**Kick-off: inspection aircraft**

Grid and pipeline operators want their own crews to survey routes without a runway. We'll build them an electric fixed-wing drone that takes off and lands vertically, 40 a year, to order.

**Mission**
- Fly a 40 km route at 21 m/s on one charge, in dry weather.
- Hover and land in 8 m/s of wind, with total thrust at least 1.5 times the weight.
- Carry 0.4 kg at the camera station. The standard camera is given: 0.19 kg, 12 V, a 56 mm ball, four damper holes 40 × 68 mm apart. It must see straight ahead and straight down.

**Size and handling**
- At most 2.2 m wide and 1.6 m long with the rotors turning, to suit rooftop pads.
- It travels in an estate car: no piece over 1.4 m. One person rigs it in ten minutes with one key.
- 5.0 kg ready to fly with the standard camera.
- It survives touchdown at 1 m/s.

**Power and safety**
- 22.2 V, for the chargers that crews already own. Hover draws 780 W with the standard camera.
- On the ground, a person beside it can cut all motors without the radio or the flight computer. In flight, no single failed contact in that stop circuit may do so.

**Money and means**
Selling price is about €20,000, so parts and labour must stay under €9,000, with at most €3,000 of tooling for the whole aircraft. We are a small-series workshop for printed plastics and light metalwork. Our printers take nothing longer than 400 mm, and we have no laminating room.

## Design

## What the mission asks of the lift

I expect the mass to grow past 5.0 kg, because printed skins are thicker than laminate. I therefore size the drives at 6.3 kg with cables and paint, plus the full 0.4 kg payload: 6.7 × 9.81 = 66 N.

Hover power sets the propellers. At 6.3 kg, four 400 mm discs need about 450 W of ideal induced power, so the drives must reach 58% overall to stay at 780 W. With 300 mm discs the ideal power rises by 400/300 to 600 W, and the same drives would draw over 1,000 W.

## Where to put four rotors and enough wing

| Layout | At the brief's limits | Verdict |
|---|---|---|
| Tail-sitter | Hovering, its 0.40 m² of wing faces an 8 m/s wind: ½ × 1.225 × 64 × 0.40 × 1.2 = 19 N sideways, nearly a third of the weight | Out |
| One wing, two booms, four lift rotors and a pusher | Two 1 m booms of 25 × 23 tube (117 g each) and a fifth drive (158 g): 390 g | Out, on mass |
| Two wings in tandem, a rotor under each half, one pair tilting | The wings replace the booms; two tilt joints add roughly 200 g | Chosen |

The front wing spans 1.52 m and the rear one 1.97 m. Together they give 0.40 m².

The rear pair tilts. The front edges of its discs swing down and away from the wing, until the rotors push. The front blades run about 10 mm under nacelles that reach 174 mm behind the motor axis, so a tilt of 8° would strike. The front rotors stay fixed and park fore and aft in cruise.

## Balance puts the battery in the nose

I estimate the neutral point at y = 475 mm from the nose. Balancing midway between the rotors, at 565, would be unstable in cruise. The 1.32 kg battery goes far forward between two sliding stops, which brings the balance to about 457. The front rotors then carry 61% of the weight, so they get the larger motors.

## Torque needed against torque given

| Axis | Needed | Available |
|---|---|---|
| Front rotors | 20.4 N each with payload, about 0.48 N m | 0.6 N m rated, 0.86 peak (36 N) |
| Rear rotors | about 12.5 N each | 0.43 N m rated, 0.64 peak (27 N) |
| Rear tilts, −10° to 90° | Thrust crosses the axis; 136 g of motor and propeller at 55 mm or less: 0.07 N m at rest, plus gyroscopic load in turns | 1.0 N m rated |
| Elevators, ailerons, ±20° | about 0.02 N m at 21 m/s | 0.2 N m rated |
| Camera pan and tilt | own gimbal | 0.03 N m rated |

Each tilt servo drives its cradle 1:1 through a pushrod between two 14 mm cranks. Two flanged bearings share the 27 N of thrust. A dowel through the fork is the hard stop.

## Wings that slide off and still carry a landing

Each half-wing is bonded on a 12 × 8 carbon spar, which slides into a sleeve in the hull. A pin behind the spar sets incidence, and one M3 screw locks the wing. The root connector floats, so it carries no load. Its 40 A poles suit the 38 A motor peak.

The worst spar load is a landing. I estimate 120 N at each front foot for 1 m/s. The foot stands 201 mm outboard of the root, giving 24 N m over 132 mm³, or 183 MPa. Between the spars' inner ends the 14 × 12 sleeve carries it alone, over 124 mm³: 194 MPa, about a seventh of what carbon rod bears. In the 6 mm leg rod, 120 N × 126 mm gives about 715 MPa at the ferrule's end, roughly half of what carbon rod bears.

The rear rotors hang 248 mm behind their spar and twist the wing with 27 × 0.248 = 6.7 N m. A second carbon tube, 12 × 10, runs from the root into each rear nacelle.

## A hull with a long hole in it

One hatch opens the hull from nose to rear wing, for the battery and electronics. That removes its stiffness in torsion, so two 25 × 23 carbon tubes tie the front four frames together. The ventral fin is the third foot.

## Making 40 a year without moulds

An injection tool at €5,000 would break the tooling budget and add €125 to one shell over a year's aircraft. Printed nylon needs none. The 400 mm limit divides hull and wings; the longest print, the rear outer panel, is 373 mm. Of the shells only the hatch is longer, and it gets the one forming tool.

| Pieces | Material | Process | What that asks |
|---|---|---|---|
| Hull, wings, nacelles, fins, leg fairings | PA12 | Powder printing, paint | Skins mostly 0.8–1.1 mm; masked glue faces |
| Hatch | ASA | Vacuum forming, routing | Open shape; bows bonded inside |
| Frames, trays | 3 mm plywood | Laser | Flat outlines |
| Nacelle ribs, horns | Aluminium 6061 | Laser | Sheet |
| Battery stops | Aluminium 5052 | Laser, one bend | Sheet |
| Motor mounts, forks, cradles, leg sockets | Aluminium 6061 | Milling | Cutter radii |
| Rails, spacers, spar block | Aluminium 6061 | Sawing, jig drilling | Stock bar sizes |
| Leg ferrules | Aluminium 7075 | Turning | Plain tube |
| Pin bushes; hinge bushes | Brass | Sawing and milling; turning | Stock bar |
| Pivot screws, link pins | Stainless 303 | Turning | Slotted heads |

Bought parts are the carbon tubes, motors, folding propellers, speed controllers, servos, bearings, battery, avionics and camera.

## Leads and the stop circuit

The power board fuses each motor at 40 A and feeds it through a cut-off transistor. Pairs of 14 AWG run behind the spars. Motor leads lie free for 100 mm across each tilt. Each of the five regulators has its own fuse, so a jammed servo can take down only the one other servo on its regulator.

A latching button at the tip of the tail cone opens the transistors' gate circuit. With one pole, a failed contact would stop all motors in flight. A hold by the flight computer would bridge that, but if the computer hung after landing, the button would be dead. Both of the button's poles therefore feed the gates in parallel, each on its own lead and socket: a press opens both, and one failed contact cuts nothing in flight but shows at the next check. Before each take-off the flight computer reads both leads, which must be dead with the button pressed and live with it released; otherwise it doesn't arm.

## Build and service

1. Bond frames and hull lengths, push the torque tubes through, add the tail and fins.
2. Bond panels and nacelles on the spars; hang the surfaces on their wires.
3. Build each drive between two ribs on the bench, then screw it in from below.
4. Lower in the equipped tray and deck; fit the camera from beneath.
5. Slide on and lock the wings, fit the legs, set the balance, close the hatch, and fit the propellers last.

A drive comes out after two cover screws, its plugs and its hanger screws. In front the propeller has to come off first, because the cover surrounds the motor. A control surface comes off once its pushrod is freed, the wing tip removed and the wire drawn.

## Check against the brief

The model below doesn't have the lighter shells that the missed mass may need. The costing and the tests of the stop circuit and of flutter hold up its release.

- **Width 2.2 m:** met, 1.97 m.
- **Length 1.6 m:** met, 1.41 m at the worst tilt.
- **Longest piece 1.4 m:** met, 1.24 m with the pitot.
- **Mass 5.0 kg:** missed; I estimate 6.3 kg. Printed skins are the price of having no laminate. Will the buyer take 6.3 kg, or should we price bought-in laminated shells? Whether they save the missing 1.3 kg is still to be worked out, and their moulds may break the tooling budget.
- **Payload 0.4 kg:** to be tested; front motors run at 80% of rated torque.
- **Thrust 1.5 times weight:** to be tested; estimated at 1.8 with payload, trimmed.
- **Hover at 780 W:** to be tested, and doubtful at 6.3 kg. At 80 turns a second in front and 65 behind, the shafts take 2π × 2 × (0.45 × 80 + 0.28 × 65) = 681 W, so motors and controllers would need 87% even before the avionics draw anything. Lighter shells or more efficient propellers must bring that down.
- **40 km at 21 m/s:** to be tested. Of 266 Wh, I keep 15% and spend 29 Wh hovering; 197 Wh over 32 minutes allows 370 W.
- **8 m/s wind:** to be tested.
- **Dry weather:** met; cooling slots are open.
- **Camera view:** met ahead and down. Each leg crosses the level view about 48° off the nose. The standard camera fits: the tray has its 40 × 68 mm holes, the 56 mm ball passes a 62 mm opening, and a regulator gives it 12 V.
- **1 m/s landing:** to be tested by drop.
- **Ten minutes, one key:** to be timed; four lock screws, and the legs stay on the front wings.
- **22.2 V supply:** met, six cells in series.
- **Stop circuit:** to be tested. A press must cut the supply of all four motors with the flight computer unplugged, and pulling either lead while they run must stop none. The button stands at the tip of the tail cone, 238 mm from either rear disc (√(409² + 158²) − 200); in the tail's port side it would lie only 168 mm inboard of the disc's edge. People must still approach from behind.
- **Cost and tooling:** not costed; parts and labour must be priced against €9,000, and the forming tool and jigs against €3,000, before release. Mould-free printing, stock bar and a single forming tool serve them.

Other weak spots:
- I estimate flutter near 31 m/s, only 1.5 times cruise. A break-up could drop the aircraft on people, so the controller caps airspeed at 31 / 1.2 = 25.8 m/s. Before the first cruise, flutter speed and cap must be recalculated from the modes that a ground vibration test finds.
- A rear nacelle's twist may fall in the 130–160 Hz blade-passing band and needs a ground run. If it resonates there, the nacelle's 1.6 mm boom wall must change.
- Removing the camera cuts the stability margin from 18 to about 14 mm. Sliding the battery its last 8 mm forward returns less than 2, so the aircraft needs ballast of the camera's weight in its place until its stability without a camera is worked out.
- On the ground the controller stops the tilt at 20°, where blades pass 191 − 55 × cos 20° − 200 × sin 20° = 71 mm above the floor. At 40° they would pass only 20 mm above it, and a struck blade throws splinters.

design.py (build123d, millimetres) builds the pieces and their assembly, and ends with product, the parts list, where each made piece names the folder of its shop programs. Its other words: bodies: what moves as one, the first standing still; joins: how the copies of a body hold; joints: a tree, each at 0 in the pose drawn; loops: pins that close a linkage; cables: drawn only; order: each copy with the way it comes from, and how far; show: about six seconds of the product at work; yearly: how many are made in a year; spec: the ratings, loads, sizes and flows of such a product; drives: what moves each axis; tools: tool points with their payload; balances: it walks, flies, swims or balances. Part 1 of 4:

FILE: design.py
"""Tandem-wing VTOL inspection drone: x along the span (port is +x), y from the nose aft, z up from the feet."""

import math
from bisect import bisect
from collections import defaultdict, namedtuple
from functools import cache

from build123d import *


# ---------------------------------------------------------------- Outer form
# A streamlined body: rows of (y, half width, top, bottom), fullness above and below, height of the widest line, place across.
Pod = namedtuple("Pod", "rows full waist x")
FUSELAGE = Pod(((0, 0, 195, 195), (20, 19, 224, 180), (60, 38, 248, 168), (130, 63, 276, 153), (220, 81, 296, 142),
                (330, 88, 306, 139), (460, 85, 301, 143), (600, 76, 286, 149), (750, 64, 267, 156), (900, 55, 252, 162),
                (1050, 46, 240, 164), (1150, 37, 228, 165), (1200, 26, 215, 168), (1236, 0, 183, 183)), (2.2, 2.2), 0.45, 0)
FRONT_POD = Pod(((12, 0, 178, 178), (20, 14, 190, 167), (37, 22, 198, 161), (64, 27, 202, 158), (120, 28, 203, 157),
                 (170, 27, 201, 158), (203, 24, 198, 163), (226, 16, 191, 170), (238, 0, 181, 181)), (2.4, 3), 0.45, 416)
REAR_POD = Pod(((793, 0, 211, 211), (801, 17, 214, 204), (820, 24, 217, 198), (870, 25, 219, 190), (920, 25, 219, 183),
                (990, 25, 219, 174), (1040, 25, 219, 171), (1068, 23, 219, 175), (1085, 13, 218, 192), (1093, 0, 213, 213)), (2.3, 4.5), 0.42, 409)

# A wing: leading edge, chord and height on the centre line, the change of each with x, incidence in degrees, and the skin's thickness.
Wing = namedtuple("Wing", "lead sweep chord taper height rise incidence skin")
FRONT_WING = Wing(137, 0.033, 167, -0.11, 185, 0, 2.5, 0.85)
REAR_WING = Wing(742, 0.1, 153, -0.09, 203, 0.024, 1, 0.8)
THICKNESS, CAMBER, TRAILING_EDGE = 0.135, 0.02, 1.0  # section
FRONT_ROOT, REAR_ROOT = 104, 82
# Wing tips: rows of (x, lift, cant in degrees, leading edge, trailing edge, thickness).
FRONT_TIP = ((715, 0, 0, 0, 0, 1), (730, 0, 0, 0, 3, 0.96), (744, 0, 0, 0, 13, 0.85), (755, 0, 0, 3, 28, 0.62), (760, 0, 0, 11, 42, 0.3))
REAR_TIP = ((905, 0, 0, 0, 0, 1), (912, 0, 0, 0, 0, 1), (924, 0.4, 4, 0, 0, 1), (938, 3, 14, 1, 0, 0.95), (953, 8, 27, 3, 1, 0.88),
            (966, 16, 38, 7, 2, 0.8), (977, 26, 45, 13, 6, 0.68), (983, 32, 47, 20, 12, 0.52), (986, 35, 47, 29, 21, 0.3))
FRONT_TIP_ROOM, REAR_TIP_ROOM = (tuple((x, lift + 0.3, cant, lead + 2.5, trail + 10, thick - 0.23) for x, lift, cant, lead, trail, thick in rows)
                                 for rows in (FRONT_TIP[:3], REAR_TIP[1:6]))
# Root fairings, where they run out on the fuselage: leading edge y and z, trailing edge y and z, thickness.
FRONT_FAIRING = (76, 198, 334, 178, 54)
REAR_FAIRING = (734, 205, 925, 201, 44)
FAIRING_ROOMS = {FRONT_WING: (88, 197.5, 314, 179.5, 49), REAR_WING: (740, 205, 908, 201.5, 39)}
# Fins: rows of (height, leading edge, trailing edge, thickness).
FIN_BASE, FIN_SLOPE = 325, -0.081  # the dorsal fin's heights count from this line along the back
DORSAL_ROOT = ((-6, 835, 1051, 36), (-2, 856, 1051, 26), (1, 869, 1051, 19), (5, 880, 1051, 15))
DORSAL_FIN = ((5, 880, 1051, 15), (14, 895, 1051, 13), (24, 912, 1051, 12), (36, 933, 1051, 10), (47, 955, 1053, 9),
              (56, 976, 1058, 7), (62, 995, 1061, 6), (66, 1012, 1059, 4), (68, 1028, 1053, 2))
VENTRAL_ROOT = ((172, 815, 1051, 38), (164, 845, 1051, 28), (157, 866, 1052, 21), (150, 880, 1054, 18))
VENTRAL_FIN = ((150, 880, 1054, 18), (138, 899, 1058, 16), (124, 919, 1063, 15), (104, 940, 1068, 13), (65, 970, 1075, 11),
               (32, 995, 1080, 9), (14, 1008, 1083, 8), (5, 1015, 1082, 7), (0, 1024, 1075, 4))
DORSAL_ROOM = tuple((height, lead + 4, trail - 8, thick - 2) for height, lead, trail, thick in ((7, 884, 1049, 12.8), *DORSAL_FIN[1:7]))
VENTRAL_ROOM = tuple((height, lead + 2, trail, thick) for height, lead, trail, thick in ((148, 884, 1054, 17.6), *VENTRAL_FIN[1:7]))
DORSAL_ROOT_ROOM = ((-8, 872, 1040, 22), (-2, 872, 1040, 20), (3.5, 882, 1040, 14.5))
VENTRAL_ROOT_ROOM = ((174, 840, 1051, 31), (164, 851, 1051, 26), (157, 869, 1052, 20), (152, 880, 1053, 18))
LEG_TOP, LEG_FOOT = Vector(167, 165, 176), Vector(305, 103, 7)
LEG_ROWS = ((0, 22, 12), (0.06, 26, 12), (1, 12, 8))  # share of the length, chord, thickness
LEG_ROOM = ((0.22, 21, 9), (0.75, 13, 6.8))
SHOE_ROWS = ((-6, 6, 4, 8), (-3, 12, 10, 6.5), (2, 15, 10, 5), (8, 15, 7, 3.5), (13, 12, 6, 4.5), (16, 6, 3, 6))  # x from the ankle, length, height, z
BLADE_ROWS = ((22, 12, 4.4, 0, 0), (34, 14, 4.4, 4, 0), (50, 25, 4, 18, 1), (74, 37, 3.6, 19, 3), (105, 37, 3, 14, 3), (145, 30, 2.4, 10.5, 1),
              (178, 21, 1.8, 8.5, -1), (193, 15, 1.4, 8, -2), (200, 6, 1, 7.5, -3))  # radius, chord, thickness, twist, set-back
HATCH_SEAM = ((52, 272, 0), (76, 234, 25), (330, 260, 60), (378, 227, 50), (745, 209, 0))  # y, z, corner radius
PITOT_Z, PITOT_TIP, PITOT_END, PITOT_D = 227, -17, 56, 5
PITOT_MOUTH_D, PITOT_MOUTH_FLOOR = 8.5, 30  # the recess from which it stands
PITOT_STATIC_Y, PITOT_NIPPLE = 47, 10
OUTLET_Y, OUTLET_Z, OUTLET_LENGTH, OUTLET_HEIGHT, OUTLET_FLOOR = 1056, 205, 66, 30, 37
BUTTON_AT, BUTTON_SEAT = Vector(0, 1220, 188), 2  # the tail cone ends here in a flat wall of that thickness, clear of the rear discs

# ---------------------------------------------------------------- Fuselage
HULL_WALL, POD_WALL = 1.1, 0.85
TAIL_WALL, CONE_WALL, FIN_WALL = 0.85, 0.8, 0.85  # the tail is kept light, for the balance
BOND, PLAY = 0.15, 0.3  # a side, between printed pieces: the glue line, and the gap of those that come apart
NOSE_JOINT, TAIL_JOINT = 360, 728  # the hull is bonded from lengths that fit the printer
CONE_JOINT, LAP, HATCH_GAP = 1052, 10, 0.4
CONE_SCREW_Y, CONE_SCREW_POINTS = 1058, (2, 22, 18)  # points of the section: two below, one to starboard
HATCH_END_GAP = 2  # over the tail's spigot; each hatch is trimmed to its own hull, and its lower corners swing 0.8 aft as it opens
MAGNETS, MAGNET_H = {190: 8, 500: 5, 670: 5}, 3  # station and diameter; they hold 14 N m about the tongue, against 9 from suction in a dive
LIP_NOTCH = 3  # play of each bow's foot in the lip
DENT_Y, DENT_Z, DENT_RADIUS, DENT_DEPTH = 698, 207, 11, 8  # a fingertip lifts the hatch here with 17 N, to starboard
FINGER_TAB = (20, 8, 2.5, 12)  # length, reach, thickness, height of its glue face
PLY, TRAY_Z, DECK_Z = 3, 194, 198  # undersides of the battery tray and the avionics deck
# Frames: station, top edge, side of the hull's shoulder (1 is aft), windows (width, height, z), holes for air and cables (x, z, d), and the
# width of the slit that opens these to the top edge. The rear looms go in finished, plugs first: through the socket's seat and the spar frame's
# window, and then wire by wire down the slits
Frame = namedtuple("Frame", "y top seat windows holes slit", defaults=((), 0))
FRAMES = (Frame(197, TRAY_Z, -1, (), ((22, 168, 16),)), Frame(435, DECK_Z, 1, ((38, 26, 167),), ((64, 186, 11),), 4.5),
          Frame(622, DECK_Z, 1, ((24, 22, 172),), ((56, 187, 11),), 4.5), Frame(798, 300, 1, ((82, 26, 230),)), Frame(1003, 300, 1, ((56, 40, 213),)))
FRAME_PLAY, SHOULDER_LENGTH, SHOULDER_DEPTH = 0.3, 1.5, 3  # the shoulder sets a frame's station, and epoxy fills the play round it
# The hatch leaves the hull open between the wings, so two carbon tubes wound at 45 degrees join the front sleeve's frame to the rear one's.
# They give 900 N m a radian: 4 N m between the wings twist them 0.25 degrees, and that mode lies at 14 Hz
HULL_TUBE_D, HULL_TUBE_BORE, HULL_TUBE_FRONT, HULL_TUBE_REAR = 25, 23, Vector(49, 194.8, 178), Vector(25, 802, 180)
HULL_TUBE_PLAY, SLEEVE_NOTCH = 0.5, (38, 205, 11)  # the spar frame is notched for the swept sleeves: from x, at z, height
FIN_ROD_Y, FIN_ROD_FOOT, FIN_ROD_TOP, FIN_ROD_D = 1000.4, 62, 192, 5
FIN_TONGUE = (60, 6, 8)  # length, width, height
DORSAL_TONGUE_Y, VENTRAL_TONGUE_Y = 950, 950
RAIL, RAIL_HOLES = (54, 8, 5), 22
DOWEL_X, DOWEL_D, DOWEL_LENGTH, SLOT_PLAY = 10, 2, 10, 2  # two dowels set each rail on its frame; slots take up the hull's length
# With its hull, and the front blades parked fore and aft, the aircraft's neutral point lies at y = 475. The battery lies in the nose between two
# sliding stops. As drawn, with cables and paint, the aircraft balances at y = 457 in cruise, 15 % of the mean chord ahead of that point
BATTERY, BATTERY_FRONT, BATTERY_RANGE = (72, 156, 60), 80, (72, 98)  # nested layers of seven, six and five 21700 cells, the protection board behind
CELL_RADIUS, BATTERY_SLOPE = 10.5, ((0, 14), (13, 37), (50, 60))  # the upper layers step back under the hatch: (y, z) from the pack's front edge
STRAP_WIDTH, STRAP_STATIONS, PAD, PAD_AT = 20, (168, 219), (10, 130, 3), (31, 163)
STOP_SHEET, STOP_REACH = 1.5, 8
# Most of the battery lies ahead of the nose frame, so the tray's edges rest on a former in the nose, between the cooling inlet and the radio.
# It is open in the middle for the air and the pitot's hoses. The nose frame is bonded level with it
FORMER_Y, FORMER_THICK, FORMER_DEPTH, FORMER_WIDTH, FORMER_OPENING = 115, 2, 7, 104, 60
CAMERA, CAMERA_HOLES, CAMERA_BALL = Vector(0, 335, 128), (20, 34), 26  # low enough to look straight ahead under the belly
CAMERA_PLATE, CAMERA_LEADS_Y = (52, 80), 352
# The camera goes in and out through the belly, behind a cover of its own
CAMERA_OPENING, CAMERA_COVER, CAMERA_SEAT_Z, CAMERA_COVER_SCREWS, CAMERA_COVER_GRIP = (62, 84), (74, 106), 148, 47, 3
# Camera and controller hang on hollow silicone balls, buttoned into both plates. Four give 2.8 N/mm: 19 Hz under the camera and 32 Hz under
# the controller, against 65 to 100 Hz from the rotors in hover
DAMPER_D, DAMPER_H, DAMPER_WALL, DAMPER_NECK, DAMPER_BORE, DAMPER_BEAD = 14, 10, 0.8, 7, 4, (8.6, 1.6)
CONTROLLER_Y, CONTROLLER_HOLES = 498, (27, 40)
BOARD_Y, BOARD, BOARD_HOLES = 378, (124, 88, 1.6), (36, 39)
# On the power board: battery connector, motor outputs, the stop button's two sockets, and each regulator with its volts, amperes and place
BATTERY_PLUG_AT, BATTERY_POLES, POLE_HOLE = (7, 36), 14, 8.3
MOTOR_SOCKET_X, MOTOR_SOCKET_Y, MOTOR_POLES, STOP_SOCKETS_AT = 52.4, {"front": 15, "rear": 2}, 7.2, ((20, 1), (12, 1))
Regulator = namedtuple("Regulator", "volts amps x")
REGULATORS = {"port": Regulator(8, 5, -48), "avionics": Regulator(5, 2, -24), "front": Regulator(8, 2, 0), "payload": Regulator(12, 2, 24),
              "starboard": Regulator(8, 5, 48)}
REGULATOR_SOCKET_Y, TWIN_SOCKETS = -39, {"front": (-6.5, 2.5), "payload": (-8.3, 2.7)}
RADIO_Y, RECEIVER_Y, AIRSPEED_Z = 138, 565, 165
# Antenna and compass stand on a mast under the hatch, above all else: 340 behind the battery and 100 from the nearest power leads
MAST_Y, MAST_HEIGHT, MAST_D, MAST_FOOT, MAST_HEAD, MAST_WALL = 598, 64, 8, 22, 28, 1.5

# ---------------------------------------------------------------- Wings, inside
SPAR_SHARE, WAY_SHARE, PIN_SHARE, LOCK_SHARE, HINGE_SHARE = 0.3, 0.52, 0.7, 0.14, 0.76  # places along the chord
SPAR_D, SPAR_BORE, SLEEVE_D, TUBE_PLAY = 12, 8, 14, 0.1
SPAR_START, SPAR_LAP, FRONT_SPAR_END, REAR_SPAR_END = 6, 60, 690, 840
SPAR_BLOCK = (56, 18, 18)
# The rear rotors hang 248 behind the spar. A tube wound at 45 degrees runs ahead of it from the root into the nacelle and doubles
# the panel's stiffness in torsion: hover twists it 1.3 degrees, and flutter lies near 31 m/s, 1.5 times the cruise.
WING_TUBE_D, WING_TUBE_BORE, WING_TUBE_OFFSET, WING_TUBE_SPAN, WING_TUBE_SEAT = 12, 10, Vector(0, -14.5, -0.3), (REAR_ROOT + 3, REAR_POD.x + 27), 12
ROOT_RIB, RIB, INNER_RIB, SPAR_WEB, POD_STUB, REAR_TIP_JOINT = 2.2, 1.8, 1.2, 1.2, 33, 800
WAY, OUTER_WAY, TIP_WAY = (22, 8.8), (18, 6.4), (12, 4.2)  # cable ways; the inner one passes an XT60, so a wing's loom is drawn in from the root, finished
# The root connector is a D-sub 7W2, shell size A (IEC 60807). Flange and shells: length, height, depth.
DSUB_FLANGE, DSUB_SCREWS, DSUB_MATED, DSUB_FLOAT = (39.1, 12.5, 0.9), 33.3, 6.7, 0.3  # it floats on its bushes, so spar and pin alone carry the wing
DSUB_SHELL, DSUB_NOSE, DSUB_BACK = (26.2, 9.3, 5.9), (24.7, 7.9, 6.2), (27.5, 10.7, 4.5)
DSUB_POLES, DSUB_POLE_D, DSUB_TAIL = 13.7, 5.6, 15  # the two 40 A contacts with their sleeves, from the flange
PLUG_BEHIND, PLUG_DROP, PLUG_PAD = 27.9, 0.2, 1.7  # from the spar, under the mean line, and its bosses on the root face, square to the spar
# A collar behind the plug joins both skins round the cable way, and carries the pin's load past the plug to the spar.
PLUG_COLLAR, PLUG_ROOM = (31, 7.5), 0.5  # its length and its depth from the root face, and the room behind the plug's shell
SOCKET_SEAT = PLUG_PAD + DSUB_MATED + 2 * DSUB_FLANGE[2]
PILOT_D = 1.7  # for the 2.2 tapping screws
LOCK_TONGUE, LOCK_SCREW_IN, LOCK_INSERT = (9, 7, 13), 7.5, 4
PIN_D, PIN_LENGTH = 4, 20
Bush = namedtuple("Bush", "d length bore mouth")  # the mouth is the countersink that leads the pin in
HINGE_BUSH, FERRULE = Bush(3, 5, 2.03, 2.3), Bush(9, 50, 6.1, 7)
# The pin sets only the incidence: its bush is slotted along the chord and takes 0.8 either way between pin and spar, so any wing fits any hull.
PIN_BUSH, PIN_SLOT, PIN_MOUTH, PIN_BUSH_IN = (10, 8, 6), (5.6, 4.1), 0.7, 0.5  # the last: behind the root face
INSERT_D, INSERT_LENGTH = 4, 5.7  # M3 heat-set insert
SOCKET_X, SOCKET_Y, SOCKET_Z, SOCKET_TOP = (148, 181), (152, 179), 177.5, 189
LEG_SCREWS, LEG_FLANGE, LEG_ROD_D = ((152, 157), (152, 175)), 2.5, 6
# Control surfaces: first and last x along the hinge line.
SURFACE_SPAN = {FRONT_WING: (468, 704), REAR_WING: (462, 782)}
SURFACE_RANGE, SURFACE_GAP, HORN_IN, WIRE_D, WIRE_SEAT = 20, 0.4, 30, 2, 6
HINGE_LUG, HINGE_LUG_RADIUS = 4, 2.1  # it carries the hinge wire at mid-span
# The hinge wire lies dry in its bushes. Its end stands out of the panel, where pliers draw it, and the screwed wing tip keeps it in.
TIP_TONGUE, TIP_PLAY, TIP_SCREW_IN, TIP_SCREW_SEAT = (18, 4.2, 10), 0.2, 5.5, 3.5
WING_SERVO, WING_SERVO_Z, SURFACE_ARM, SURFACE_LINK = (8, 23.5, 18), 0.6, 12, 36
SERVO_COVER, SERVO_COVER_SCREWS = (-29, 30, -43, -14), ((-20, -35), (26, -35))
SERVO_PLUG, PLUG_BAY, PLUG_BAY_ROOF, WING_PLUG_AT = (8, 20, 3), (-27, 14, -29, -15.5), 3.6, (-15, -22)  # each servo unplugs under its cover

# ---------------------------------------------------------------- Rotor drives and tilt joints, inside
FRONT_MOTOR, PIVOT = Vector(FRONT_POD.x, 64, 178), Vector(REAR_POD.x, 1066, 191)
MOTOR_D, MOTOR_ENDS, MOTOR_CIRCLE, HUB_H, HUB_SCREWS = 46, 19, 25, 8, 12  # four M3 on 25 mm; two M3 12 mm apart
MOTOR_STACKS = {"front": 14, "rear": 10}  # base and bell add MOTOR_ENDS to the stator's stack
ROTOR_ANGLES = {"port front": -57, "starboard front": 66, "port rear": 64, "starboard rear": 86}
RIB_INSIDE, RIB_SHEET, SPACER_BAR = 19.5, 1.5, 6
BAY = RIB_INSIDE + RIB_SHEET + PLAY
HANGER_X, HANGER_D, BULKHEAD_Z = 7.6, 8, {FRONT_WING: 14, REAR_WING: 19}  # each drive hangs by its spacers from bulkheads in the nacelle's roof
MOUNT_LENGTH, MOUNT_PLATE, MOUNT_FLANGE, MOUNT_HEIGHT, MOUNT_SCREWS = 30, 3.5, 5, 11, ((-8, 6.5), (8, 6.5))
ESC, ESC_SCREWS = (24, 55, 9), 40
# In each drive's own frame, as (y, z): rib outline with corner radii, spacers, controller, and the cover's parting line.
FRONT_RIB = ((-13, 1, 2), (26, 1, 3), (31, -8, 3), (60, -13, 10), (90, -13, 10), (112, -9.5, 3), (112, 7, 4), (95, 13, 10), (10, 14, 10), (-13, 10.5, 3))
REAR_RIB = ((-15, -7, 1), (-15, 7, 1), (-30, 9, 5), (-100, 11, 10), (-180, 17, 10), (-241, 16, 2), (-241, 8.3, 3), (-190, 5, 10), (-100, -8, 10), (-30, -9, 5))
FRONT_SPACERS, REAR_SPACERS, FRONT_ESC, REAR_ESC = ((32, 7), (106, -5)), ((-97, 1), (-168, 8), (-236, 12)), (69, -1), (-132, 6)
FRONT_PARTING, REAR_PARTING = ((-60, -6.5), (136, -12)), ((-251, 12), (0, -12))
# Each drive unplugs right above its cover, before its screws are drawn. Mated plugs as (width, length, height), and their middles as (x, y, z).
SUPPLY_PLUG, SUPPLY_POLES, MOTOR_PLUG, MOTOR_PLUG_POLES = (16, 24, 8.2), 7.2, (21.5, 26, 8.2), 7
SUPPLY_PLUG_AT = {FRONT_WING: Vector(SUPPLY_PLUG[0] / 2 - RIB_INSIDE, 76, -11.3), REAR_WING: Vector(0, -195, 12.7)}
MOTOR_PLUG_AT = {wing: Vector(x, y, esc[1] + (ESC[2] + MOTOR_PLUG[2]) / 2) for wing, x, y, esc in ((FRONT_WING, -7.5, 69, FRONT_ESC), (REAR_WING, 0, -130, REAR_ESC))}
SIGNAL_PLUG_AT = {wing: Vector(RIB_INSIDE - SERVO_PLUG[2] / 2, y, z) for wing, y, z in ((FRONT_WING, 74, -8), (REAR_WING, -190, 11.5))}
TILT_PLUG_AT, SADDLE = Vector(SERVO_PLUG[2] / 2 - RIB_INSIDE, -190, 11.5), (6, 14)  # the saddle in the rear nacelle's roof carries the supply plug
REAR_POD_END = ((22, 40, 0), (22, 23, 0), (-17, 9, 20), (-31, -14, 4), (-33, -40, 0))  # cut back to 4 from the bell at the aft stop
TILT_RANGE, TILT_DROP, CRANK, CRANK_ANGLE, TILT_LINK = (-10, 90), 22, 14, 50, 52
CRADLE_HALF, CRADLE_PLATE, CRADLE_WIDTH, CRADLE_WEB, CRADLE_HUB, CRANK_THICK = 16.2, 3.5, 28, 5, 4.5, 3
BEARING_BORE, BEARING_D, BEARING_W, BEARING_FLANGE, BEARING_SHOULDER = 4, 9, 4, 1, 5.2  # F684ZZ, seat 9 H7
CHEEK_IN, FORK_HALF_HEIGHT, FORK_BAR, FORK_BAR_TOP, FORK_SCREWS = 16.9, 7, (-33, -15), 3, ((-20, -2), (-29, -2))
# The fork's bar is screwed to a pillar in the nacelle's roof, so that the ribs can't sway with the motor. The whole nacelle then swings at
# 28 and 34 Hz, half the rotor's 65 to 80 Hz in hover; the front one at 48 and 55 Hz, against 80 to 100.
FORK_HANGER, FORK_TROUGH, PILLAR = (-29, SPACER_BAR / 2 - FORK_HALF_HEIGHT), 20, (12, 8)
BOOM_ROOT, BOOM_WALL = (822, 925), 1.6  # the rear nacelle is thicker where it carries the drive's moment to the spar
# Both inner rings are clamped to the cradle. One flange seats on its cheek; the other stands off by the float, which takes the tolerances of fork
# and cradle, and the outer rings are bonded where they come to lie.
BEARING_IN, BEARING_FLOAT = RIB_INSIDE + BEARING_FLANGE - BEARING_W, 0.3
BEARING_FACES = {-1: -BEARING_IN, 1: BEARING_IN + BEARING_FLOAT}
STOP_PIN_Y, STOP_PIN_D, STOP_PIN_LENGTH = -10, 3, 40  # through both cheeks
TILT_SERVO, TILT_SERVO_SHAFT, TILT_SERVO_HOLES, TILT_SERVO_TOP = (20, 40.5, 25), 10, (48, 10), 5.7  # standard case, 25-tooth spline
POST_D, POST_LENGTH, LUG_THICK = 6, 16, 2.5
ARM_GAP, ARM_THICK = 0.5, 3
# Shoulder screws: thread, pitch, thread length, shoulder d, shoulder length, head d, head height. The pivot screw's head seats on the ring.
Shoulder = namedtuple("Shoulder", "thread pitch tip d length head high")
PIVOT_SCREW, SURFACE_PIN = Shoulder(3, 0.5, 6, 3.99, BEARING_W - 0.3, BEARING_SHOULDER, 2), Shoulder(2, 0.4, 3.3, 2.98, 3.4, 5, 1.6)
SLOT_WIDTH, SLOT_DEPTH = 1, 0.8
BUSH_D, BUSH_LENGTH, BUSH_BORE, BUSH_FLANGE_D, BUSH_FLANGE = 4.96, 4, 3.1, 7, 1  # an M3 screw clamps it, and the tilt rod's eye turns on it


# ---------------------------------------------------------------- Plain tools
def block(x0, x1, y0, y1, z0, z1):
    return Solid.make_box(x1 - x0, y1 - y0, z1 - z0, Plane((x0, y0, z0)))


def bar(start, end, d):
    start, end = Vector(start), Vector(end)
    return Solid.make_cylinder(d / 2, (end - start).length, Plane(start, z_dir=end - start))


def spot(origin, z_dir=(0, 0, 1), x_dir=None):
    return Location(Plane(origin, x_dir=x_dir, z_dir=z_dir))


def outline(corners):
    """A flat face through corners (u, v, radius)."""
    edges, points = [], []
    for before, (u, v, radius), after in zip(corners[-1:] + corners[:-1], corners, corners[1:] + corners[:1]):
        corner = Vector(u, v)
        back, on = (Vector(*before[:2]) - corner).normalized(), (Vector(*after[:2]) - corner).normalized()
        half = math.acos(back.dot(on)) / 2
        reach = radius / math.tan(half)
        points.append((corner + back * reach, corner + (back + on).normalized() * (radius / math.sin(half) - radius), corner + on * reach, radius))
    for (start, middle, end, radius), following in zip(points, points[1:] + points[:1]):
        if radius:
            edges.append(Edge.make_three_point_arc(start, middle, end))
        if (following[0] - end).length > 1e-6:
            edges.append(Edge.make_line(end, following[0]))
    face = Face(Wire(edges))
    return face if face.normal_at().Z > 0 else -face


def across(corners, x0, x1):
    """A side view (y, z, radius) drawn out along x."""
    return Solid.extrude(Plane.YZ.offset(x0) * outline(corners), (x1 - x0, 0, 0))


def stadium(length, width, depth):
    """A bar with round edges: its length along x, from z = 0 to depth."""
    a, r = length / 2, width / 2
    return Solid.extrude(outline(((-a, -r, r), (a, -r, r), (a, r, r), (-a, r, r))), (0, 0, depth))


def slab(length, width, low, high, corner=1.0):
    """A plate with round corners about the z axis."""
    a, b = length / 2, width / 2
    return Solid.extrude(outline(((-a, -b, corner), (a, -b, corner), (a, b, corner), (-a, b, corner))), (0, 0, high - low)).moved(Pos(0, 0, low))


def mirrored(part):
    with BuildPart() as other:
        add(part)
        mirror(about=Plane.YZ, mode=Mode.REPLACE)
    return other.part


def pair(*solids):
    """The port solids and their starboard images."""
    return [*solids, *(solid.mirror(Plane.YZ) for solid in solids)]


def tapped(mouth, way, d, depth, pitch=0.5):
    """A blind tapped hole with the drilled hole under it."""
    mouth, way = Vector(mouth), Vector(way)
    return [bar(mouth, mouth + way * depth, d), bar(mouth, mouth + way * (depth + 3 * pitch), d - pitch)]


# ---------------------------------------------------------------- Lofted bodies
@cache
def fair_curve(knots, values):
    """The natural cubic spline through the values."""
    count, steps = len(knots), [b - a for a, b in zip(knots, knots[1:])]
    lean, load, bend = [0.0] * count, [0.0] * count, [0.0] * count
    for i in range(1, count - 1):
        pivot = 2 * (steps[i - 1] + steps[i]) - steps[i - 1] * lean[i - 1]
        kink = 6 * ((values[i + 1] - values[i]) / steps[i] - (values[i] - values[i - 1]) / steps[i - 1])
        lean[i], load[i] = steps[i] / pivot, (kink - steps[i - 1] * load[i - 1]) / pivot
    for i in range(count - 2, 0, -1):
        bend[i] = load[i] - lean[i] * bend[i + 1]

    def at(u):
        i = min(max(bisect(knots, u) - 1, 0), count - 2)
        b = (u - knots[i]) / steps[i]
        a = 1 - b
        return a * values[i] + b * values[i + 1] + ((a ** 3 - a) * bend[i] + (b ** 3 - b) * bend[i + 1]) * steps[i] ** 2 / 6
    return at


def pod_angle(pod, y):
    """A measure along the body that crowds toward its round ends."""
    first, last = pod.rows[0][0], pod.rows[-1][0]
    return math.acos(min(max(1 - 2 * (y - first) / (last - first), -1), 1))


def pod_row(pod, y, inset=0.0):
    """Half width, top, bottom and widest line at y, that far inside the skin."""
    knots, sizes = tuple(pod_angle(pod, row[0]) for row in pod.rows), []
    for column, way in ((1, -1), (2, -1), (3, 1)):
        curve = fair_curve(knots, tuple(row[column] for row in pod.rows))
        slope = (curve(pod_angle(pod, y + 0.05)) - curve(pod_angle(pod, y - 0.05))) / 0.1
        sizes.append(curve(pod_angle(pod, y)) + way * inset * math.hypot(1, slope))
    half, top, bottom = sizes
    return half, top, bottom, bottom + pod.waist * (top - bottom)


def pod_side(pod, y, z, inset=0.0):
    """Half the body's width at that height."""
    half, top, bottom, waist = pod_row(pod, y, inset)
    power = pod.full[z < waist]
    return half * max(1 - abs((z - waist) / (top - waist if z > waist else waist - bottom)) ** power, 0) ** (1 / power)


def pod_points(pod, y, inset=0.0, count=24):
    half, top, bottom, waist = pod_row(pod, y, inset)
    points = []
    for k in range(count):
        across, up = math.sin(2 * math.pi * k / count), -math.cos(2 * math.pi * k / count)
        power = pod.full[up < 0]
        reach = (abs(across) ** power + abs(up) ** power) ** (-1 / power)
        points.append(Vector(pod.x + half * reach * across, y, waist + (top - waist if up > 0 else waist - bottom) * reach * up))
    return points


def ring(points):
    return Wire([Edge.make_spline(points, periodic=True, parameters=list(range(len(points) + 1)))])


@cache
def pod_body(pod, start=None, end=None, inset=0.0):
    """The body between two stations, or the room that far inside it."""
    first, last = pod.rows[0][0], pod.rows[-1][0]
    blunt = 4 * inset if pod is FUSELAGE else 2 * inset
    start, end = first + 0.04 + blunt if start is None else start, last - 0.04 - blunt if end is None else end
    a, b = pod_angle(pod, start), pod_angle(pod, end)
    count = max(round((b - a) / (0.07 if pod is FUSELAGE else 0.12)), 3)
    stations = [first + (last - first) * (1 - math.cos(a + (b - a) * k / count)) / 2 for k in range(count + 1)]
    return Solid.make_loft([ring(pod_points(pod, y, inset)) for y in stations])


def foil(chord, thick, camber=0.0, inset=0.0, cut=1.0, edge=TRAILING_EDGE):
    """A four-digit section as (aft, up), from the upper trailing edge round the nose; cut ends it at that share of the chord."""
    def point(t):
        s = cut * t * t * (1.5 - 0.5 * t * t)
        half = 5 * thick * (0.2969 * math.sqrt(s) - 0.126 * s - 0.3516 * s ** 2 + 0.2843 * s ** 3 - 0.1036 * s ** 4) + edge * s / 2
        return Vector(chord * s, 4 * camber * chord * s * (1 - s) + math.copysign(half, t))
    points = []
    for k in range(10, -11, -1):
        share = k / 10
        if abs(k) < 10:
            way = (point(share + 0.001) - point(share - 0.001)).normalized()
        else:
            way = (point(share) - point(share * 0.95)).normalized() * share
        points.append(point(share) + Vector(way.Y, -way.X) * inset)
    return [(p.X, p.Y) for p in points]


def foil_wire(points):
    return Wire([Edge.make_spline(points, parameters=list(range(len(points)))), Edge.make_line(points[-1], points[0])])


def wing_chord(wing, x):
    return wing.chord + wing.taper * x


def wing_point(wing, x, aft, up=0.0):
    tilt = math.radians(wing.incidence)
    return Vector(x, wing.lead + wing.sweep * x + aft * math.cos(tilt) + up * math.sin(tilt),
                  wing.height + wing.rise * x - aft * math.sin(tilt) + up * math.cos(tilt))


def mean_line(wing, x, share):
    """The point midway between the skins at that share of the chord."""
    chord = wing_chord(wing, x)
    return wing_point(wing, x, share * chord, 4 * CAMBER * chord * share * (1 - share))


def wing_points(wing, x, inset=0.0, cut=1.0):
    chord = wing_chord(wing, x)
    return [wing_point(wing, x, *p) for p in foil(chord, THICKNESS * chord, CAMBER, inset, cut)]


def wing_body(wing, start, end, inset=0.0, cut=1.0):
    return Solid.make_loft([foil_wire(wing_points(wing, x, inset, cut)) for x in (start, end)], ruled=True)


def tip_body(wing, rows):
    sections = []
    for x, lift, cant, lead, trail, thick in rows:
        chord, lean = wing_chord(wing, x), math.radians(cant)
        outline = foil(chord - lead - trail, THICKNESS * chord * thick, CAMBER)
        flat = [wing_point(wing, x, lead + aft, up) for aft, up in outline]
        level = wing_point(wing, x, chord / 2).Z
        sections.append(foil_wire([Vector(x - (p.Z - level) * math.sin(lean), p.Y, level + lift + (p.Z - level) * math.cos(lean)) for p in flat]))
    return Solid.make_loft(sections)


@cache
def fairing_body(wing, root, footprint, inset=0.0):
    """The fillet that leaves the wing's root section and runs out on the fuselage's side, or the room inside it."""
    lead, lead_z, trail, trail_z, thick = footprint
    length = trail - lead
    rim = [(lead + aft, lead_z + (trail_z - lead_z) * aft / length + up * (1 - 0.55 * math.exp(-9 * aft / length)))
           for aft, up in foil(length, thick, CAMBER, edge=10)]
    outer = [p - (ROOT_RIB, 0, 0) for p in wing_points(wing, root, inset, 0.85)] if inset else wing_points(wing, root)
    corner = [Vector(pod_side(FUSELAGE, p.Y, p.Z) + 1 - 1.8 * inset, p.Y, p.Z) for p in outer]
    inner = [Vector(pod_side(FUSELAGE, y, z) - 0.7 - 2 * inset, y, z) for y, z in rim]
    rows = [[a * (1 - t) ** 2 + b * (2 * t * (1 - t)) + c * t * t for a, b, c in zip(outer, corner, inner)] for t in (0, 0.2, 0.4, 0.6, 0.8, 1)]
    wires = [foil_wire(row) for row in rows]
    buried = foil_wire([Vector(20, p.Y, p.Z) for p in inner])
    faces = [*Shell.make_loft(wires).faces(), *Shell.make_loft([wires[-1], buried], ruled=True).faces(), Face(wires[0]), Face(buried)]
    return Solid(Shell(Face.sew_faces(faces)[0])).fix()


def fin_body(rows, base=0.0, slope=0.0, inset=0.0, cut=1.0):
    return Solid.make_loft([foil_wire([Vector(side, lead + aft, base + slope * (lead + aft) + height)
                                       for aft, side in foil(trail - lead, thick, 0, inset, cut, 1.6)])
                            for height, lead, trail, thick in rows])


def oval(centre, first, second):
    return ring([centre + first * math.cos(k * math.pi / 6) + second * math.sin(k * math.pi / 6) for k in range(12)])


def shank_body(rows):
    run = LEG_FOOT - LEG_TOP
    slant = math.hypot(run.X, run.Z) / abs(run.Z)
    return Solid.make_loft([oval(LEG_TOP + run * share, Vector(0, chord / 2, 0), Vector(thick * slant / 2, 0, 0)) for share, chord, thick in rows],
                           ruled=True)


def leg_body():
    shoe = Solid.make_loft([oval(Vector(LEG_FOOT.X + x, LEG_FOOT.Y, z), Vector(0, 0, -height / 2), Vector(0, length / 2, 0)) for x, length, height, z in SHOE_ROWS])
    return shank_body(LEG_ROWS), shoe


@cache
def blade_body(hand):
    """One blade along +x, for a rotor that turns about +z with that hand and blows toward -z."""
    sections = []
    for radius, chord, thick, twist, back in BLADE_ROWS:
        turn = math.radians(twist)
        along, up = Vector(0, hand * math.cos(turn), math.sin(turn)), Vector(0, -hand * math.sin(turn), math.cos(turn))
        sections.append(oval(Vector(radius, -hand * back, 0), along * (chord / 2), up * (thick / 2)))
    return Solid.make_loft(sections)


# ---------------------------------------------------------------- Datum lines
def root_of(wing):
    return FRONT_ROOT if wing is FRONT_WING else REAR_ROOT


def pod_of(wing):
    return FRONT_POD if wing is FRONT_WING else REAR_POD


def spar_point(wing, x):
    through = mean_line(wing, pod_of(wing).x, SPAR_SHARE)
    return through + Vector(1, wing.sweep + SPAR_SHARE * wing.taper, wing.rise) * (x - through.X)


def spar_way(wing):
    return (spar_point(wing, 100) - spar_point(wing, 0)).normalized()


def chord_spot(wing, x, share):
    """On the mean line: z outboard along the spar, x aft, y up."""
    way, aft = spar_way(wing), (wing_point(wing, x, 1) - wing_point(wing, x, 0))
    return spot(mean_line(wing, x, share), way, aft - way * aft.dot(way))


def root_spot(wing, share):
    return chord_spot(wing, root_of(wing), share)


def plug_spot(wing):
    return root_spot(wing, SPAR_SHARE + PLUG_BEHIND / wing_chord(wing, root_of(wing))) * Pos(0, -PLUG_DROP, 0)


def connector_spots(wing):
    """The seats of the plug's and of the socket's flange; z points to the other half."""
    return plug_spot(wing) * Pos(0, 0, -PLUG_PAD) * Rot(0, 180, 0), plug_spot(wing) * Pos(0, 0, -SOCKET_SEAT)


def connector_screws(seat):
    return [seat * Pos(x, 0, DSUB_FLANGE[2]) for x in (DSUB_SCREWS / 2, -DSUB_SCREWS / 2)]


def tip_joint(wing):
    return FRONT_TIP[0][0] if wing is FRONT_WING else REAR_TIP_JOINT


def tip_spot(wing):
    return chord_spot(wing, tip_joint(wing), WAY_SHARE)


def tip_screw_spot(wing):
    """Under the tip's tongue, where the screw's head bears; z down."""
    return tip_spot(wing) * Pos(0, -TIP_SCREW_SEAT, TIP_SCREW_IN) * Rot(90, 0, 0)


def hinge_spot(wing):
    """On the hinge line at the horn: x outboard along the hinge, y aft, z up."""
    x = SURFACE_SPAN[wing][0] + HORN_IN
    way = (mean_line(wing, x + 100, HINGE_SHARE) - mean_line(wing, x, HINGE_SHARE)).normalized()
    return spot(mean_line(wing, x, HINGE_SHARE), way.cross(wing_point(wing, x, 1) - wing_point(wing, x, 0)), way)


def surface_ends(wing):
    """Both ends of the control surface, along the hinge from its horn."""
    first, last = SURFACE_SPAN[wing]
    return -HORN_IN, last - first - HORN_IN


def wire_ends(wing):
    return surface_ends(wing)[0] - WIRE_SEAT, tip_joint(wing) - SURFACE_SPAN[wing][0] - HORN_IN + WIRE_SEAT


def drive_origin(wing):
    return FRONT_MOTOR if wing is FRONT_WING else PIVOT


def hull_tube_point(y):
    run = HULL_TUBE_REAR - HULL_TUBE_FRONT
    return HULL_TUBE_FRONT + run * ((y - HULL_TUBE_FRONT.Y) / run.Y)


def wing_tube_point(x):
    return spar_point(REAR_WING, x) + WING_TUBE_OFFSET


def leg_point(z):
    run = LEG_FOOT - LEG_TOP
    return LEG_TOP + run * ((z - LEG_TOP.Z) / run.Z)


def seam_spot(y):
    """On the centre line at the height of the hatch seam, z square to it."""
    (y0, z0, _), (y1, z1, _) = next((a, b) for a, b in zip(HATCH_SEAM, HATCH_SEAM[1:]) if a[0] < y < b[0])
    slope = (z1 - z0) / (y1 - y0)
    return spot((0, y, z0 + slope * (y - y0)), (0, -slope, 1), (1, 0, 0))


def magnet_spot(y):
    return seam_spot(y) * Pos(round(pod_side(FUSELAGE, y, seam_spot(y).position.Z + 5) - MAGNETS[y] / 2 - 4), 0, 0)


def finger_spot():
    """On the starboard skin, where the seam crosses the dent."""
    return seam_spot(DENT_Y) * Pos(-pod_side(FUSELAGE, DENT_Y, DENT_Z), 0, 0)


def cone_screw_spots():
    """On the tail cone's skin, z outward."""
    here, behind = pod_points(FUSELAGE, CONE_SCREW_Y), pod_points(FUSELAGE, CONE_SCREW_Y + 1)
    return [spot(here[k], (here[k + 1] - here[k - 1]).cross(here[k] - behind[k])) for k in CONE_SCREW_POINTS]


def crown_spot():
    """Where the hatch's front edge crosses the back of the nose: y aft along the skin, z outward."""
    y = 65
    top = pod_row(FUSELAGE, y)[1]
    return spot((0, y, top), (0, top - pod_row(FUSELAGE, y + 1)[1], 1), (1, 0, 0))


# ---------------------------------------------------------------- Fuselage shells
def hull(start, end, inset=0.0):
    return pod_body(FUSELAGE, start, end, inset)


def over_seam(lift=0.0):
    """All that lies above the hatch seam, raised by lift."""
    seam = tuple((y, z + lift, radius) for y, z, radius in HATCH_SEAM)
    return across(seam + ((seam[-1][0], 340, 0), (seam[0][0], 340, 0)), -110, 110)


def seam_band(low, high):
    edge = lambda lift: tuple((y, z + lift, radius) for y, z, radius in HATCH_SEAM)
    return across(edge(low) + edge(high)[::-1], -105, 105)


def magnet_pad(y, grow=0.0):
    reach = MAGNETS[y] / 2 + 2 + grow
    pad = Solid.extrude(outline(((-reach, -reach, 4), (20, -reach, 0), (20, reach, 0), (-reach, reach, 4))), (0, 0, 9 + 2 * grow))
    return magnet_spot(y) * Pos(0, 0, -4.5 - grow) * pad


def magnet_pads(start, end, grow=0.0):
    return pair(*(magnet_pad(y, grow) for y in MAGNETS if start < y < end))


def magnet_seats(start, end):
    return pair(*(magnet_spot(y) * bar((0, 0, -MAGNET_H), (0, 0, MAGNET_H), d + 2 * BOND) for y, d in MAGNETS.items() if start < y < end))


def cut_hatch_opening(start, end, *notches):
    """Opens the hull under the hatch, and leaves a ledge with magnet seats and a notched lip round the opening."""
    core = hull(start, end, 0.5)
    add((core & seam_band(-6, 2)) - hull(start - 1, end + 1, 2.6))
    add([pad & core for pad in magnet_pads(start, end)])
    add(over_seam(), mode=Mode.SUBTRACT)
    add(magnet_seats(start, end), mode=Mode.SUBTRACT)
    add((hull(start + 0.5, end - 0.5, HULL_WALL + 0.3) & seam_band(-3, 5)) - hull(start - 1, end + 1, 2.4) - [*magnet_pads(start, end, LIP_NOTCH), *notches])


def lap_ring(joint, inset):
    """A spigot that reaches aft from the joint, inside the next length of skin."""
    return hull(joint - 5, joint, 0.5) + hull(joint - 3, joint + LAP, inset) - hull(joint - 6, joint + LAP + 1, 2.4)


def frame_shoulder(frame):
    """The rib inside the skin against which a frame is bonded."""
    start = frame.y + PLY if frame.seat > 0 else frame.y - SHOULDER_LENGTH
    rib = hull(start, start + SHOULDER_LENGTH, 0.5) - hull(start - 1, start + SHOULDER_LENGTH + 1, SHOULDER_DEPTH)
    return rib & block(-100, 100, start - 1, start + 3, 100, min(frame.top, 170 if frame.seat < 0 else 300))


def tray_former():
    """A rib across the belly, which rises to a seat under each edge of the battery tray."""
    start, end, half = FORMER_Y - 1, FORMER_Y + FORMER_THICK + 1, FORMER_OPENING / 2
    rib = hull(FORMER_Y, FORMER_Y + FORMER_THICK, 0.5) & block(-FORMER_WIDTH / 2, FORMER_WIDTH / 2, start, end, 100, TRAY_Z)
    return rib - (hull(start, end, FORMER_DEPTH) & block(-half, half, start - 1, end + 1, 100, TRAY_Z + 1))


def camera_prism(size, grow, top):
    """A rounded plan about the camera, from below the belly up to top."""
    a, b, r = size[0] / 2 + grow, size[1] / 2 + grow, 6 + grow
    return Solid.extrude(outline(((-a, -b, r), (a, -b, r), (a, b, r), (-a, b, r))), (0, 0, top - 120)).moved(Pos(0, CAMERA.Y, 120))


def camera_cover_spots():
    """On the cover's seat, z down."""
    return [spot((0, CAMERA.Y + way * CAMERA_COVER_SCREWS, CAMERA_SEAT_Z), (0, 0, -1)) for way in (-1, 1)]


def cut_camera_opening(start, end, screw):
    """This length's share of the opening in the belly, with the cover's seat and one insert."""
    add(camera_prism(CAMERA_COVER, PLAY + 1.2, CAMERA_SEAT_Z + 1.5) & hull(start, end, 0.5))
    add(screw * bar((0, 0, 0), (0, 0, -INSERT_LENGTH - 2), HANGER_D))
    add([camera_prism(CAMERA_COVER, PLAY, CAMERA_SEAT_Z), camera_prism(CAMERA_OPENING, 0, CAMERA_SEAT_Z + 10),
         screw * bar((0, 0, 1), (0, 0, -INSERT_LENGTH - 1), INSERT_D)], mode=Mode.SUBTRACT)


def connector_bosses(wing, way):
    """They carry the connector's flange and take its screws; way is 1 in the wing and -1 in the fuselage."""
    return [at * bar((0, 0, -DSUB_FLANGE[2]), (0, 0, -11.5), 5) for at in connector_screws(connector_spots(wing)[way < 0])]


def root_bosses(wing, way):
    """Bosses round spar, pin and connector behind a root rib."""
    flip, seat, pin = Rot(0, 90 - 90 * way, 0), connector_spots(wing)[way < 0], PIN_LENGTH / 2 + 2.5
    bosses = [spot(spar_point(wing, root_of(wing)), spar_way(wing)) * flip * bar((0, 0, 0), (0, 0, 10), SPAR_D + 4.4)]
    if way > 0:
        return bosses + [root_spot(wing, PIN_SHARE) * bar((0, 0, 0), (0, 0, pin), PIN_D + 3.4),
                         seat * slab(PLUG_COLLAR[0], 30, -PLUG_PAD - PLUG_COLLAR[1], 0)]
    return bosses + [*connector_bosses(wing, way), seat * slab(DSUB_FLANGE[0] + 3, 30, -2, SOCKET_SEAT),
                     root_spot(wing, PIN_SHARE) * slab(PIN_BUSH[0] + 3, 30, -PIN_BUSH[2] - 2, 0)]

def root_seats(wing, way):
    """The seats of plug and pin in the wing, or of socket and bush in the fuselage."""
    seat, pin, play = connector_spots(wing)[way < 0], root_spot(wing, PIN_SHARE), 2 * DSUB_FLOAT
    seats = [seat * slab(DSUB_BACK[0] + play, DSUB_BACK[1] + play, -DSUB_BACK[2] - (PLUG_ROOM if way > 0 else 3), 1, 2),
             *(at * bar((0, 0, 0), (0, 0, -10.5), PILOT_D) for at in connector_screws(seat))]
    if way > 0:
        return seats + [pin * bar((0, 0, -2), (0, 0, PIN_LENGTH / 2), PIN_D + 2 * BOND),
                        seat * Rot(0, 180, 0) * stadium(*WAY, PLUG_PAD + PLUG_COLLAR[1] + 1)]
    return seats + [seat * slab(DSUB_FLANGE[0] + play, DSUB_FLANGE[1] + play, 0, SOCKET_SEAT + 3, 1 + DSUB_FLOAT),
                    pin * block(*(side * (size / 2 + BOND) for size in PIN_BUSH[:2] for side in (-1, 1)), -PIN_BUSH_IN - PIN_BUSH[2], 2),
                    pin * Rot(0, 180, 0) * stadium(PIN_SLOT[0] + 1, PIN_SLOT[1] + 1, PIN_LENGTH / 2 + 1)]


def lock_spot(wing):
    """On the lock tongue's underside, where the screw enters; z down."""
    return root_spot(wing, LOCK_SHARE) * Pos(0, -LOCK_TONGUE[1] / 2, -LOCK_SCREW_IN) * Rot(90, 0, 0)


def hollow_fairings(wing):
    """Hollows both root fairings of a wing, and cuts the seats of sleeve, socket, bush and lock tongue."""
    root, (wide, high, long) = root_of(wing), LOCK_TONGUE
    room = fairing_body(wing, root, FAIRING_ROOMS[wing], 1.3)
    lock = root_spot(wing, LOCK_SHARE)
    add(pair(room - root_bosses(wing, -1) - lock * block(-wide / 2 - 2.5, wide / 2 + 2.5, -20, 20, -long - 3, 2)), mode=Mode.SUBTRACT)
    add(pair(*root_seats(wing, -1), bar(spar_point(wing, 30), spar_point(wing, root + 2), SLEEVE_D + 2 * BOND),
             lock * block(-wide / 2 - PLAY, wide / 2 + PLAY, -high / 2 - PLAY, high / 2 + PLAY, -long - 0.5, 2),
             lock_spot(wing) * bar((0, 0, -1), (0, 0, 5), INSERT_D), lock_spot(wing) * bar((0, 0, PLAY + LOCK_INSERT), (0, 0, 25), 6.4)),
        mode=Mode.SUBTRACT)


def outlet_prism(grow, start, end):
    """The oval of the tail's outlet, drawn out along x."""
    rim = Edge.make_ellipse(OUTLET_LENGTH / 2 + grow, OUTLET_HEIGHT / 2 + grow, Plane.YZ.offset(start))
    return Solid.extrude(Face(Wire([rim])), (end - start, 0, 0)).moved(Pos(0, OUTLET_Y, OUTLET_Z))


def dorsal_seat():
    z = FIN_BASE + FIN_SLOPE * DORSAL_TONGUE_Y + DORSAL_FIN[0][0]
    return spot((0, DORSAL_TONGUE_Y, z), (0, -FIN_SLOPE, 1), (0, 1, FIN_SLOPE))


def ventral_seat():
    return spot((0, VENTRAL_TONGUE_Y, VENTRAL_FIN[0][0]), (0, 0, -1), (0, 1, 0))


def fin_rod_hole():
    return bar((0, FIN_ROD_Y, FIN_ROD_FOOT), (0, FIN_ROD_Y, FIN_ROD_TOP), FIN_ROD_D + 2 * BOND)


@cache
def make_nose_hull():
    with BuildPart() as nose:
        add(hull(None, NOSE_JOINT))
        add(pair(fairing_body(FRONT_WING, FRONT_ROOT, FRONT_FAIRING)))
        add(hull(None, NOSE_JOINT + 1, HULL_WALL), mode=Mode.SUBTRACT)
        hollow_fairings(FRONT_WING)
        cut_hatch_opening(45, NOSE_JOINT - 7)
        add(lap_ring(NOSE_JOINT, HULL_WALL + BOND) - over_seam(-2))
        add([frame_shoulder(FRAMES[0]), tray_former()])
        cut_camera_opening(CAMERA.Y - CAMERA_COVER[1], NOSE_JOINT - 1, camera_cover_spots()[0])
        add(bar((0, 0, PITOT_Z), (0, PITOT_END - 10, PITOT_Z), PITOT_MOUTH_D + 2.4) & hull(10, PITOT_END, 0.5))
        add([bar((0, 0, PITOT_Z), (0, y, PITOT_Z), d) for y, d in ((PITOT_END, PITOT_D + 2 * BOND), (PITOT_MOUTH_FLOOR, PITOT_MOUTH_D))], mode=Mode.SUBTRACT)
        with BuildSketch(Plane.XY.offset(140)):  # cooling inlet under the nose
            with Locations((0, 95)), GridLocations(9, 0, 3, 1):
                SlotOverall(36, 5, rotation=90)
        extrude(amount=35, mode=Mode.SUBTRACT)
    return nose.part


@cache
def make_middle_hull():
    dent, notch = Pos(DENT_DEPTH - DENT_RADIUS - pod_side(FUSELAGE, DENT_Y, DENT_Z), DENT_Y, DENT_Z), FINGER_TAB[0] / 2 + LIP_NOTCH
    with BuildPart() as middle:
        add(hull(NOSE_JOINT, TAIL_JOINT))
        add(hull(NOSE_JOINT - 1, TAIL_JOINT + 1, HULL_WALL), mode=Mode.SUBTRACT)
        add(dent * Solid.make_sphere(DENT_RADIUS + 1.2) & hull(DENT_Y - 20, DENT_Y + 20, 0.5))
        cut_hatch_opening(NOSE_JOINT + LAP + 1, TAIL_JOINT - LAP - 1, finger_spot() * block(-5, 15, -notch, notch, -10, 10))
        add(dent * Solid.make_sphere(DENT_RADIUS), mode=Mode.SUBTRACT)
        add([frame_shoulder(frame) for frame in FRAMES[1:3]])
        cut_camera_opening(NOSE_JOINT + LAP + 1, CAMERA.Y + CAMERA_COVER[1], camera_cover_spots()[1])
    return middle.part


@cache
def make_camera_cover():
    """A patch of the belly round the turret."""
    start, end, spots = CAMERA.Y - CAMERA_COVER[1], CAMERA.Y + CAMERA_COVER[1], camera_cover_spots()
    with BuildPart() as cover:
        add(hull(start, end) & camera_prism(CAMERA_COVER, 0, CAMERA_SEAT_Z))
        add((hull(start, end, HULL_WALL) & camera_prism(CAMERA_COVER, -1, CAMERA_SEAT_Z + 1)) - [at * bar((0, 0, -2), (0, 0, 15), 9) for at in spots],
            mode=Mode.SUBTRACT)
        add([at * bar((0, 0, top), (0, 0, 20), d) for at in spots for top, d in ((-1, 3.4), (CAMERA_COVER_GRIP, 6.4))], mode=Mode.SUBTRACT)
        with BuildSketch(Plane.XY.offset(CAMERA_SEAT_Z)):
            with Locations((0, CAMERA.Y)):
                Circle(CAMERA_BALL + 5)
        extrude(amount=-20, mode=Mode.SUBTRACT)
    return cover.part


@cache
def make_tail_hull():
    section = lambda inset, y: Face(ring([Vector(p.X, y, p.Z) for p in pod_points(FUSELAGE, TAIL_JOINT, inset)]))
    with BuildPart() as tail:
        add(hull(TAIL_JOINT, CONE_JOINT))
        add(pair(fairing_body(REAR_WING, REAR_ROOT, REAR_FAIRING)))
        add([fin_body(DORSAL_ROOT, FIN_BASE, FIN_SLOPE), fin_body(VENTRAL_ROOT)])
        add([seat * stadium(*FIN_TONGUE) for seat in (dorsal_seat(), ventral_seat())])
        add(hull(TAIL_JOINT + 2, CONE_JOINT + 1, TAIL_WALL), mode=Mode.SUBTRACT)
        extrude(section(HULL_WALL + BOND, TAIL_JOINT), LAP, dir=(0, -1, 0))  # spigot into the middle hull, and the hatch's rear ledge
        extrude(section(2.8, TAIL_JOINT + 4), LAP + 5, dir=(0, -1, 0), mode=Mode.SUBTRACT)
        hollow_fairings(REAR_WING)
        add(fin_body(DORSAL_ROOT_ROOM, FIN_BASE, FIN_SLOPE, 1.3, 0.8), mode=Mode.SUBTRACT)
        add(fin_body(VENTRAL_ROOT_ROOM, inset=1.5, cut=0.88) - block(-20, 20, FIN_ROD_Y - 5, FRAMES[4].y + 5, 140, 180), mode=Mode.SUBTRACT)
        add(lap_ring(CONE_JOINT, CONE_WALL + PLAY))
        add([frame_shoulder(frame) for frame in FRAMES[3:]])
        add([at * bar((0, 0, -1.8), (0, 0, -10), 6) for at in cone_screw_spots()])
        add([at * bar((0, 0, 1), (0, 0, -11), PILOT_D) for at in cone_screw_spots()], mode=Mode.SUBTRACT)
        add([outlet_prism(BOND, 20, 60), fin_rod_hole(), block(20, 60, CONE_JOINT, OUTLET_Y + 30, OUTLET_Z - 16, OUTLET_Z + 16)], mode=Mode.SUBTRACT)
    return tail.part


@cache
def make_tail_cone():
    with BuildPart() as cone:
        add(hull(TAIL_JOINT, None))
        add(hull(CONE_JOINT - 1, None, CONE_WALL), mode=Mode.SUBTRACT)
        split(bisect_by=Plane((0, CONE_JOINT, 0), z_dir=(0, 1, 0)))
        add(hull(BUTTON_AT.Y - BUTTON_SEAT, BUTTON_AT.Y + 2, CONE_WALL / 2))  # seat of the stop button
        add([block(-40, 40, BUTTON_AT.Y, 1240, 150, 230), bar(BUTTON_AT - (0, 5, 0), BUTTON_AT + (0, 1, 0), 8.2)], mode=Mode.SUBTRACT)
        add(outlet_prism(PLAY, 20, 60), mode=Mode.SUBTRACT)
        add([at * bar((0, 0, 2), (0, 0, -3), 2.4) for at in cone_screw_spots()], mode=Mode.SUBTRACT)
    return cone.part


MAGNET_STATIONS = tuple(MAGNETS)
HATCH_END, BOW_SEAT = TAIL_JOINT - HATCH_END_GAP, HULL_WALL + 0.04


@cache
def make_hatch():
    with BuildPart() as hatch:
        add(hull(45, HATCH_END))
        add(hull(44, HATCH_END + 1, HULL_WALL), mode=Mode.SUBTRACT)
        add(over_seam(HATCH_GAP), mode=Mode.INTERSECT)
    return hatch.part


def hatch_bow(y):
    """An arch bonded inside the hatch, with a magnet at each foot."""
    with BuildPart() as bow:
        add(hull(y - 3, y + 3, BOW_SEAT))
        add(hull(y - 4, y + 4, 3.6), mode=Mode.SUBTRACT)
        add(magnet_spot(y) * block(-200, 200, -50, 50, -200, 2), mode=Mode.SUBTRACT)
        add([pad & hull(y - 12, y + 12, BOW_SEAT + 0.1) for pad in magnet_pads(y - 1, y + 1)])
        add(magnet_spot(y) * block(-200, 200, -50, 50, -200, 0), mode=Mode.SUBTRACT)
        add(magnet_seats(y - 1, y + 1), mode=Mode.SUBTRACT)
    return bow.part


def make_front_bow():
    return hatch_bow(MAGNET_STATIONS[0])


def make_middle_bow():
    return hatch_bow(MAGNET_STATIONS[1])


def make_rear_bow():
    return hatch_bow(MAGNET_STATIONS[2])


def make_hatch_tongue():
    """It hooks under the nose."""
    with BuildPart() as tongue:
        add(crown_spot() * across(((-9, -5.4, 0), (24, -5.4, 0), (24, 1, 0), (6, 1, 0), (6, -3.2, 0), (-9, -3.2, 1)), -5, 5))
        add(hull(45, 100, BOW_SEAT), mode=Mode.INTERSECT)
    return tongue.part


def make_finger_tab():
    """An angle bonded inside the hatch, which roofs the dent."""
    length, reach, thick, high = FINGER_TAB
    with BuildPart() as tab:
        add(finger_spot() * block(-2, reach, -length / 2, length / 2, HATCH_GAP, high))
        add(hull(DENT_Y - 20, DENT_Y + 20, BOW_SEAT), mode=Mode.INTERSECT)
        add(hull(DENT_Y - 20, DENT_Y + 20, BOW_SEAT + 1.5) - finger_spot() * block(-2, 20, -20, 20, -5, HATCH_GAP + thick), mode=Mode.SUBTRACT)
    return tab.part


def tongue_slot():
    length, width, height = FIN_TONGUE
    return stadium(length + 2 * BOND, width + 2 * BOND, height + 6)


def tongue_boss():
    length, width, height = FIN_TONGUE
    return stadium(length + 3, width + 3, height)


@cache
def make_dorsal_fin():
    with BuildPart() as fin:
        add(fin_body(DORSAL_FIN, FIN_BASE, FIN_SLOPE))
        add(fin_body(DORSAL_ROOM, FIN_BASE, FIN_SLOPE, cut=0.88) - dorsal_seat() * tongue_boss(), mode=Mode.SUBTRACT)
        add(dorsal_seat() * tongue_slot(), mode=Mode.SUBTRACT)
    return fin.part


@cache
def make_ventral_fin():
    with BuildPart() as fin:
        add(fin_body(VENTRAL_FIN))
        add(fin_body(VENTRAL_ROOM, inset=FIN_WALL, cut=0.92) - ventral_seat() * tongue_boss()
            - [block(-20, 20, FIN_ROD_Y - 5, FIN_ROD_Y + 5, *heights) for heights in ((FIN_ROD_FOOT - 3, FIN_ROD_FOOT + 15), (138, 150))], mode=Mode.SUBTRACT)
        add([ventral_seat() * tongue_slot(), fin_rod_hole()], mode=Mode.SUBTRACT)
    return fin.part


@cache
def make_outlet_cup():
    with BuildPart() as cup:
        add(outlet_prism(0, OUTLET_FLOOR - 2, 60) & hull(OUTLET_Y - 40, OUTLET_Y + 40, 0.1))
        add(outlet_prism(-1.3, OUTLET_FLOOR, 61), mode=Mode.SUBTRACT)
        with BuildSketch(Plane.YZ.offset(OUTLET_FLOOR)):
            with Locations((OUTLET_Y, OUTLET_Z + 8)):  # cooling air leaves here
                SlotOverall(18, 4)
            with Locations((OUTLET_Y - 18, OUTLET_Z), (OUTLET_Y + 20, OUTLET_Z)):
                SlotOverall(12, 4, rotation=90)
        extrude(amount=-3, mode=Mode.SUBTRACT)
    return cup.part
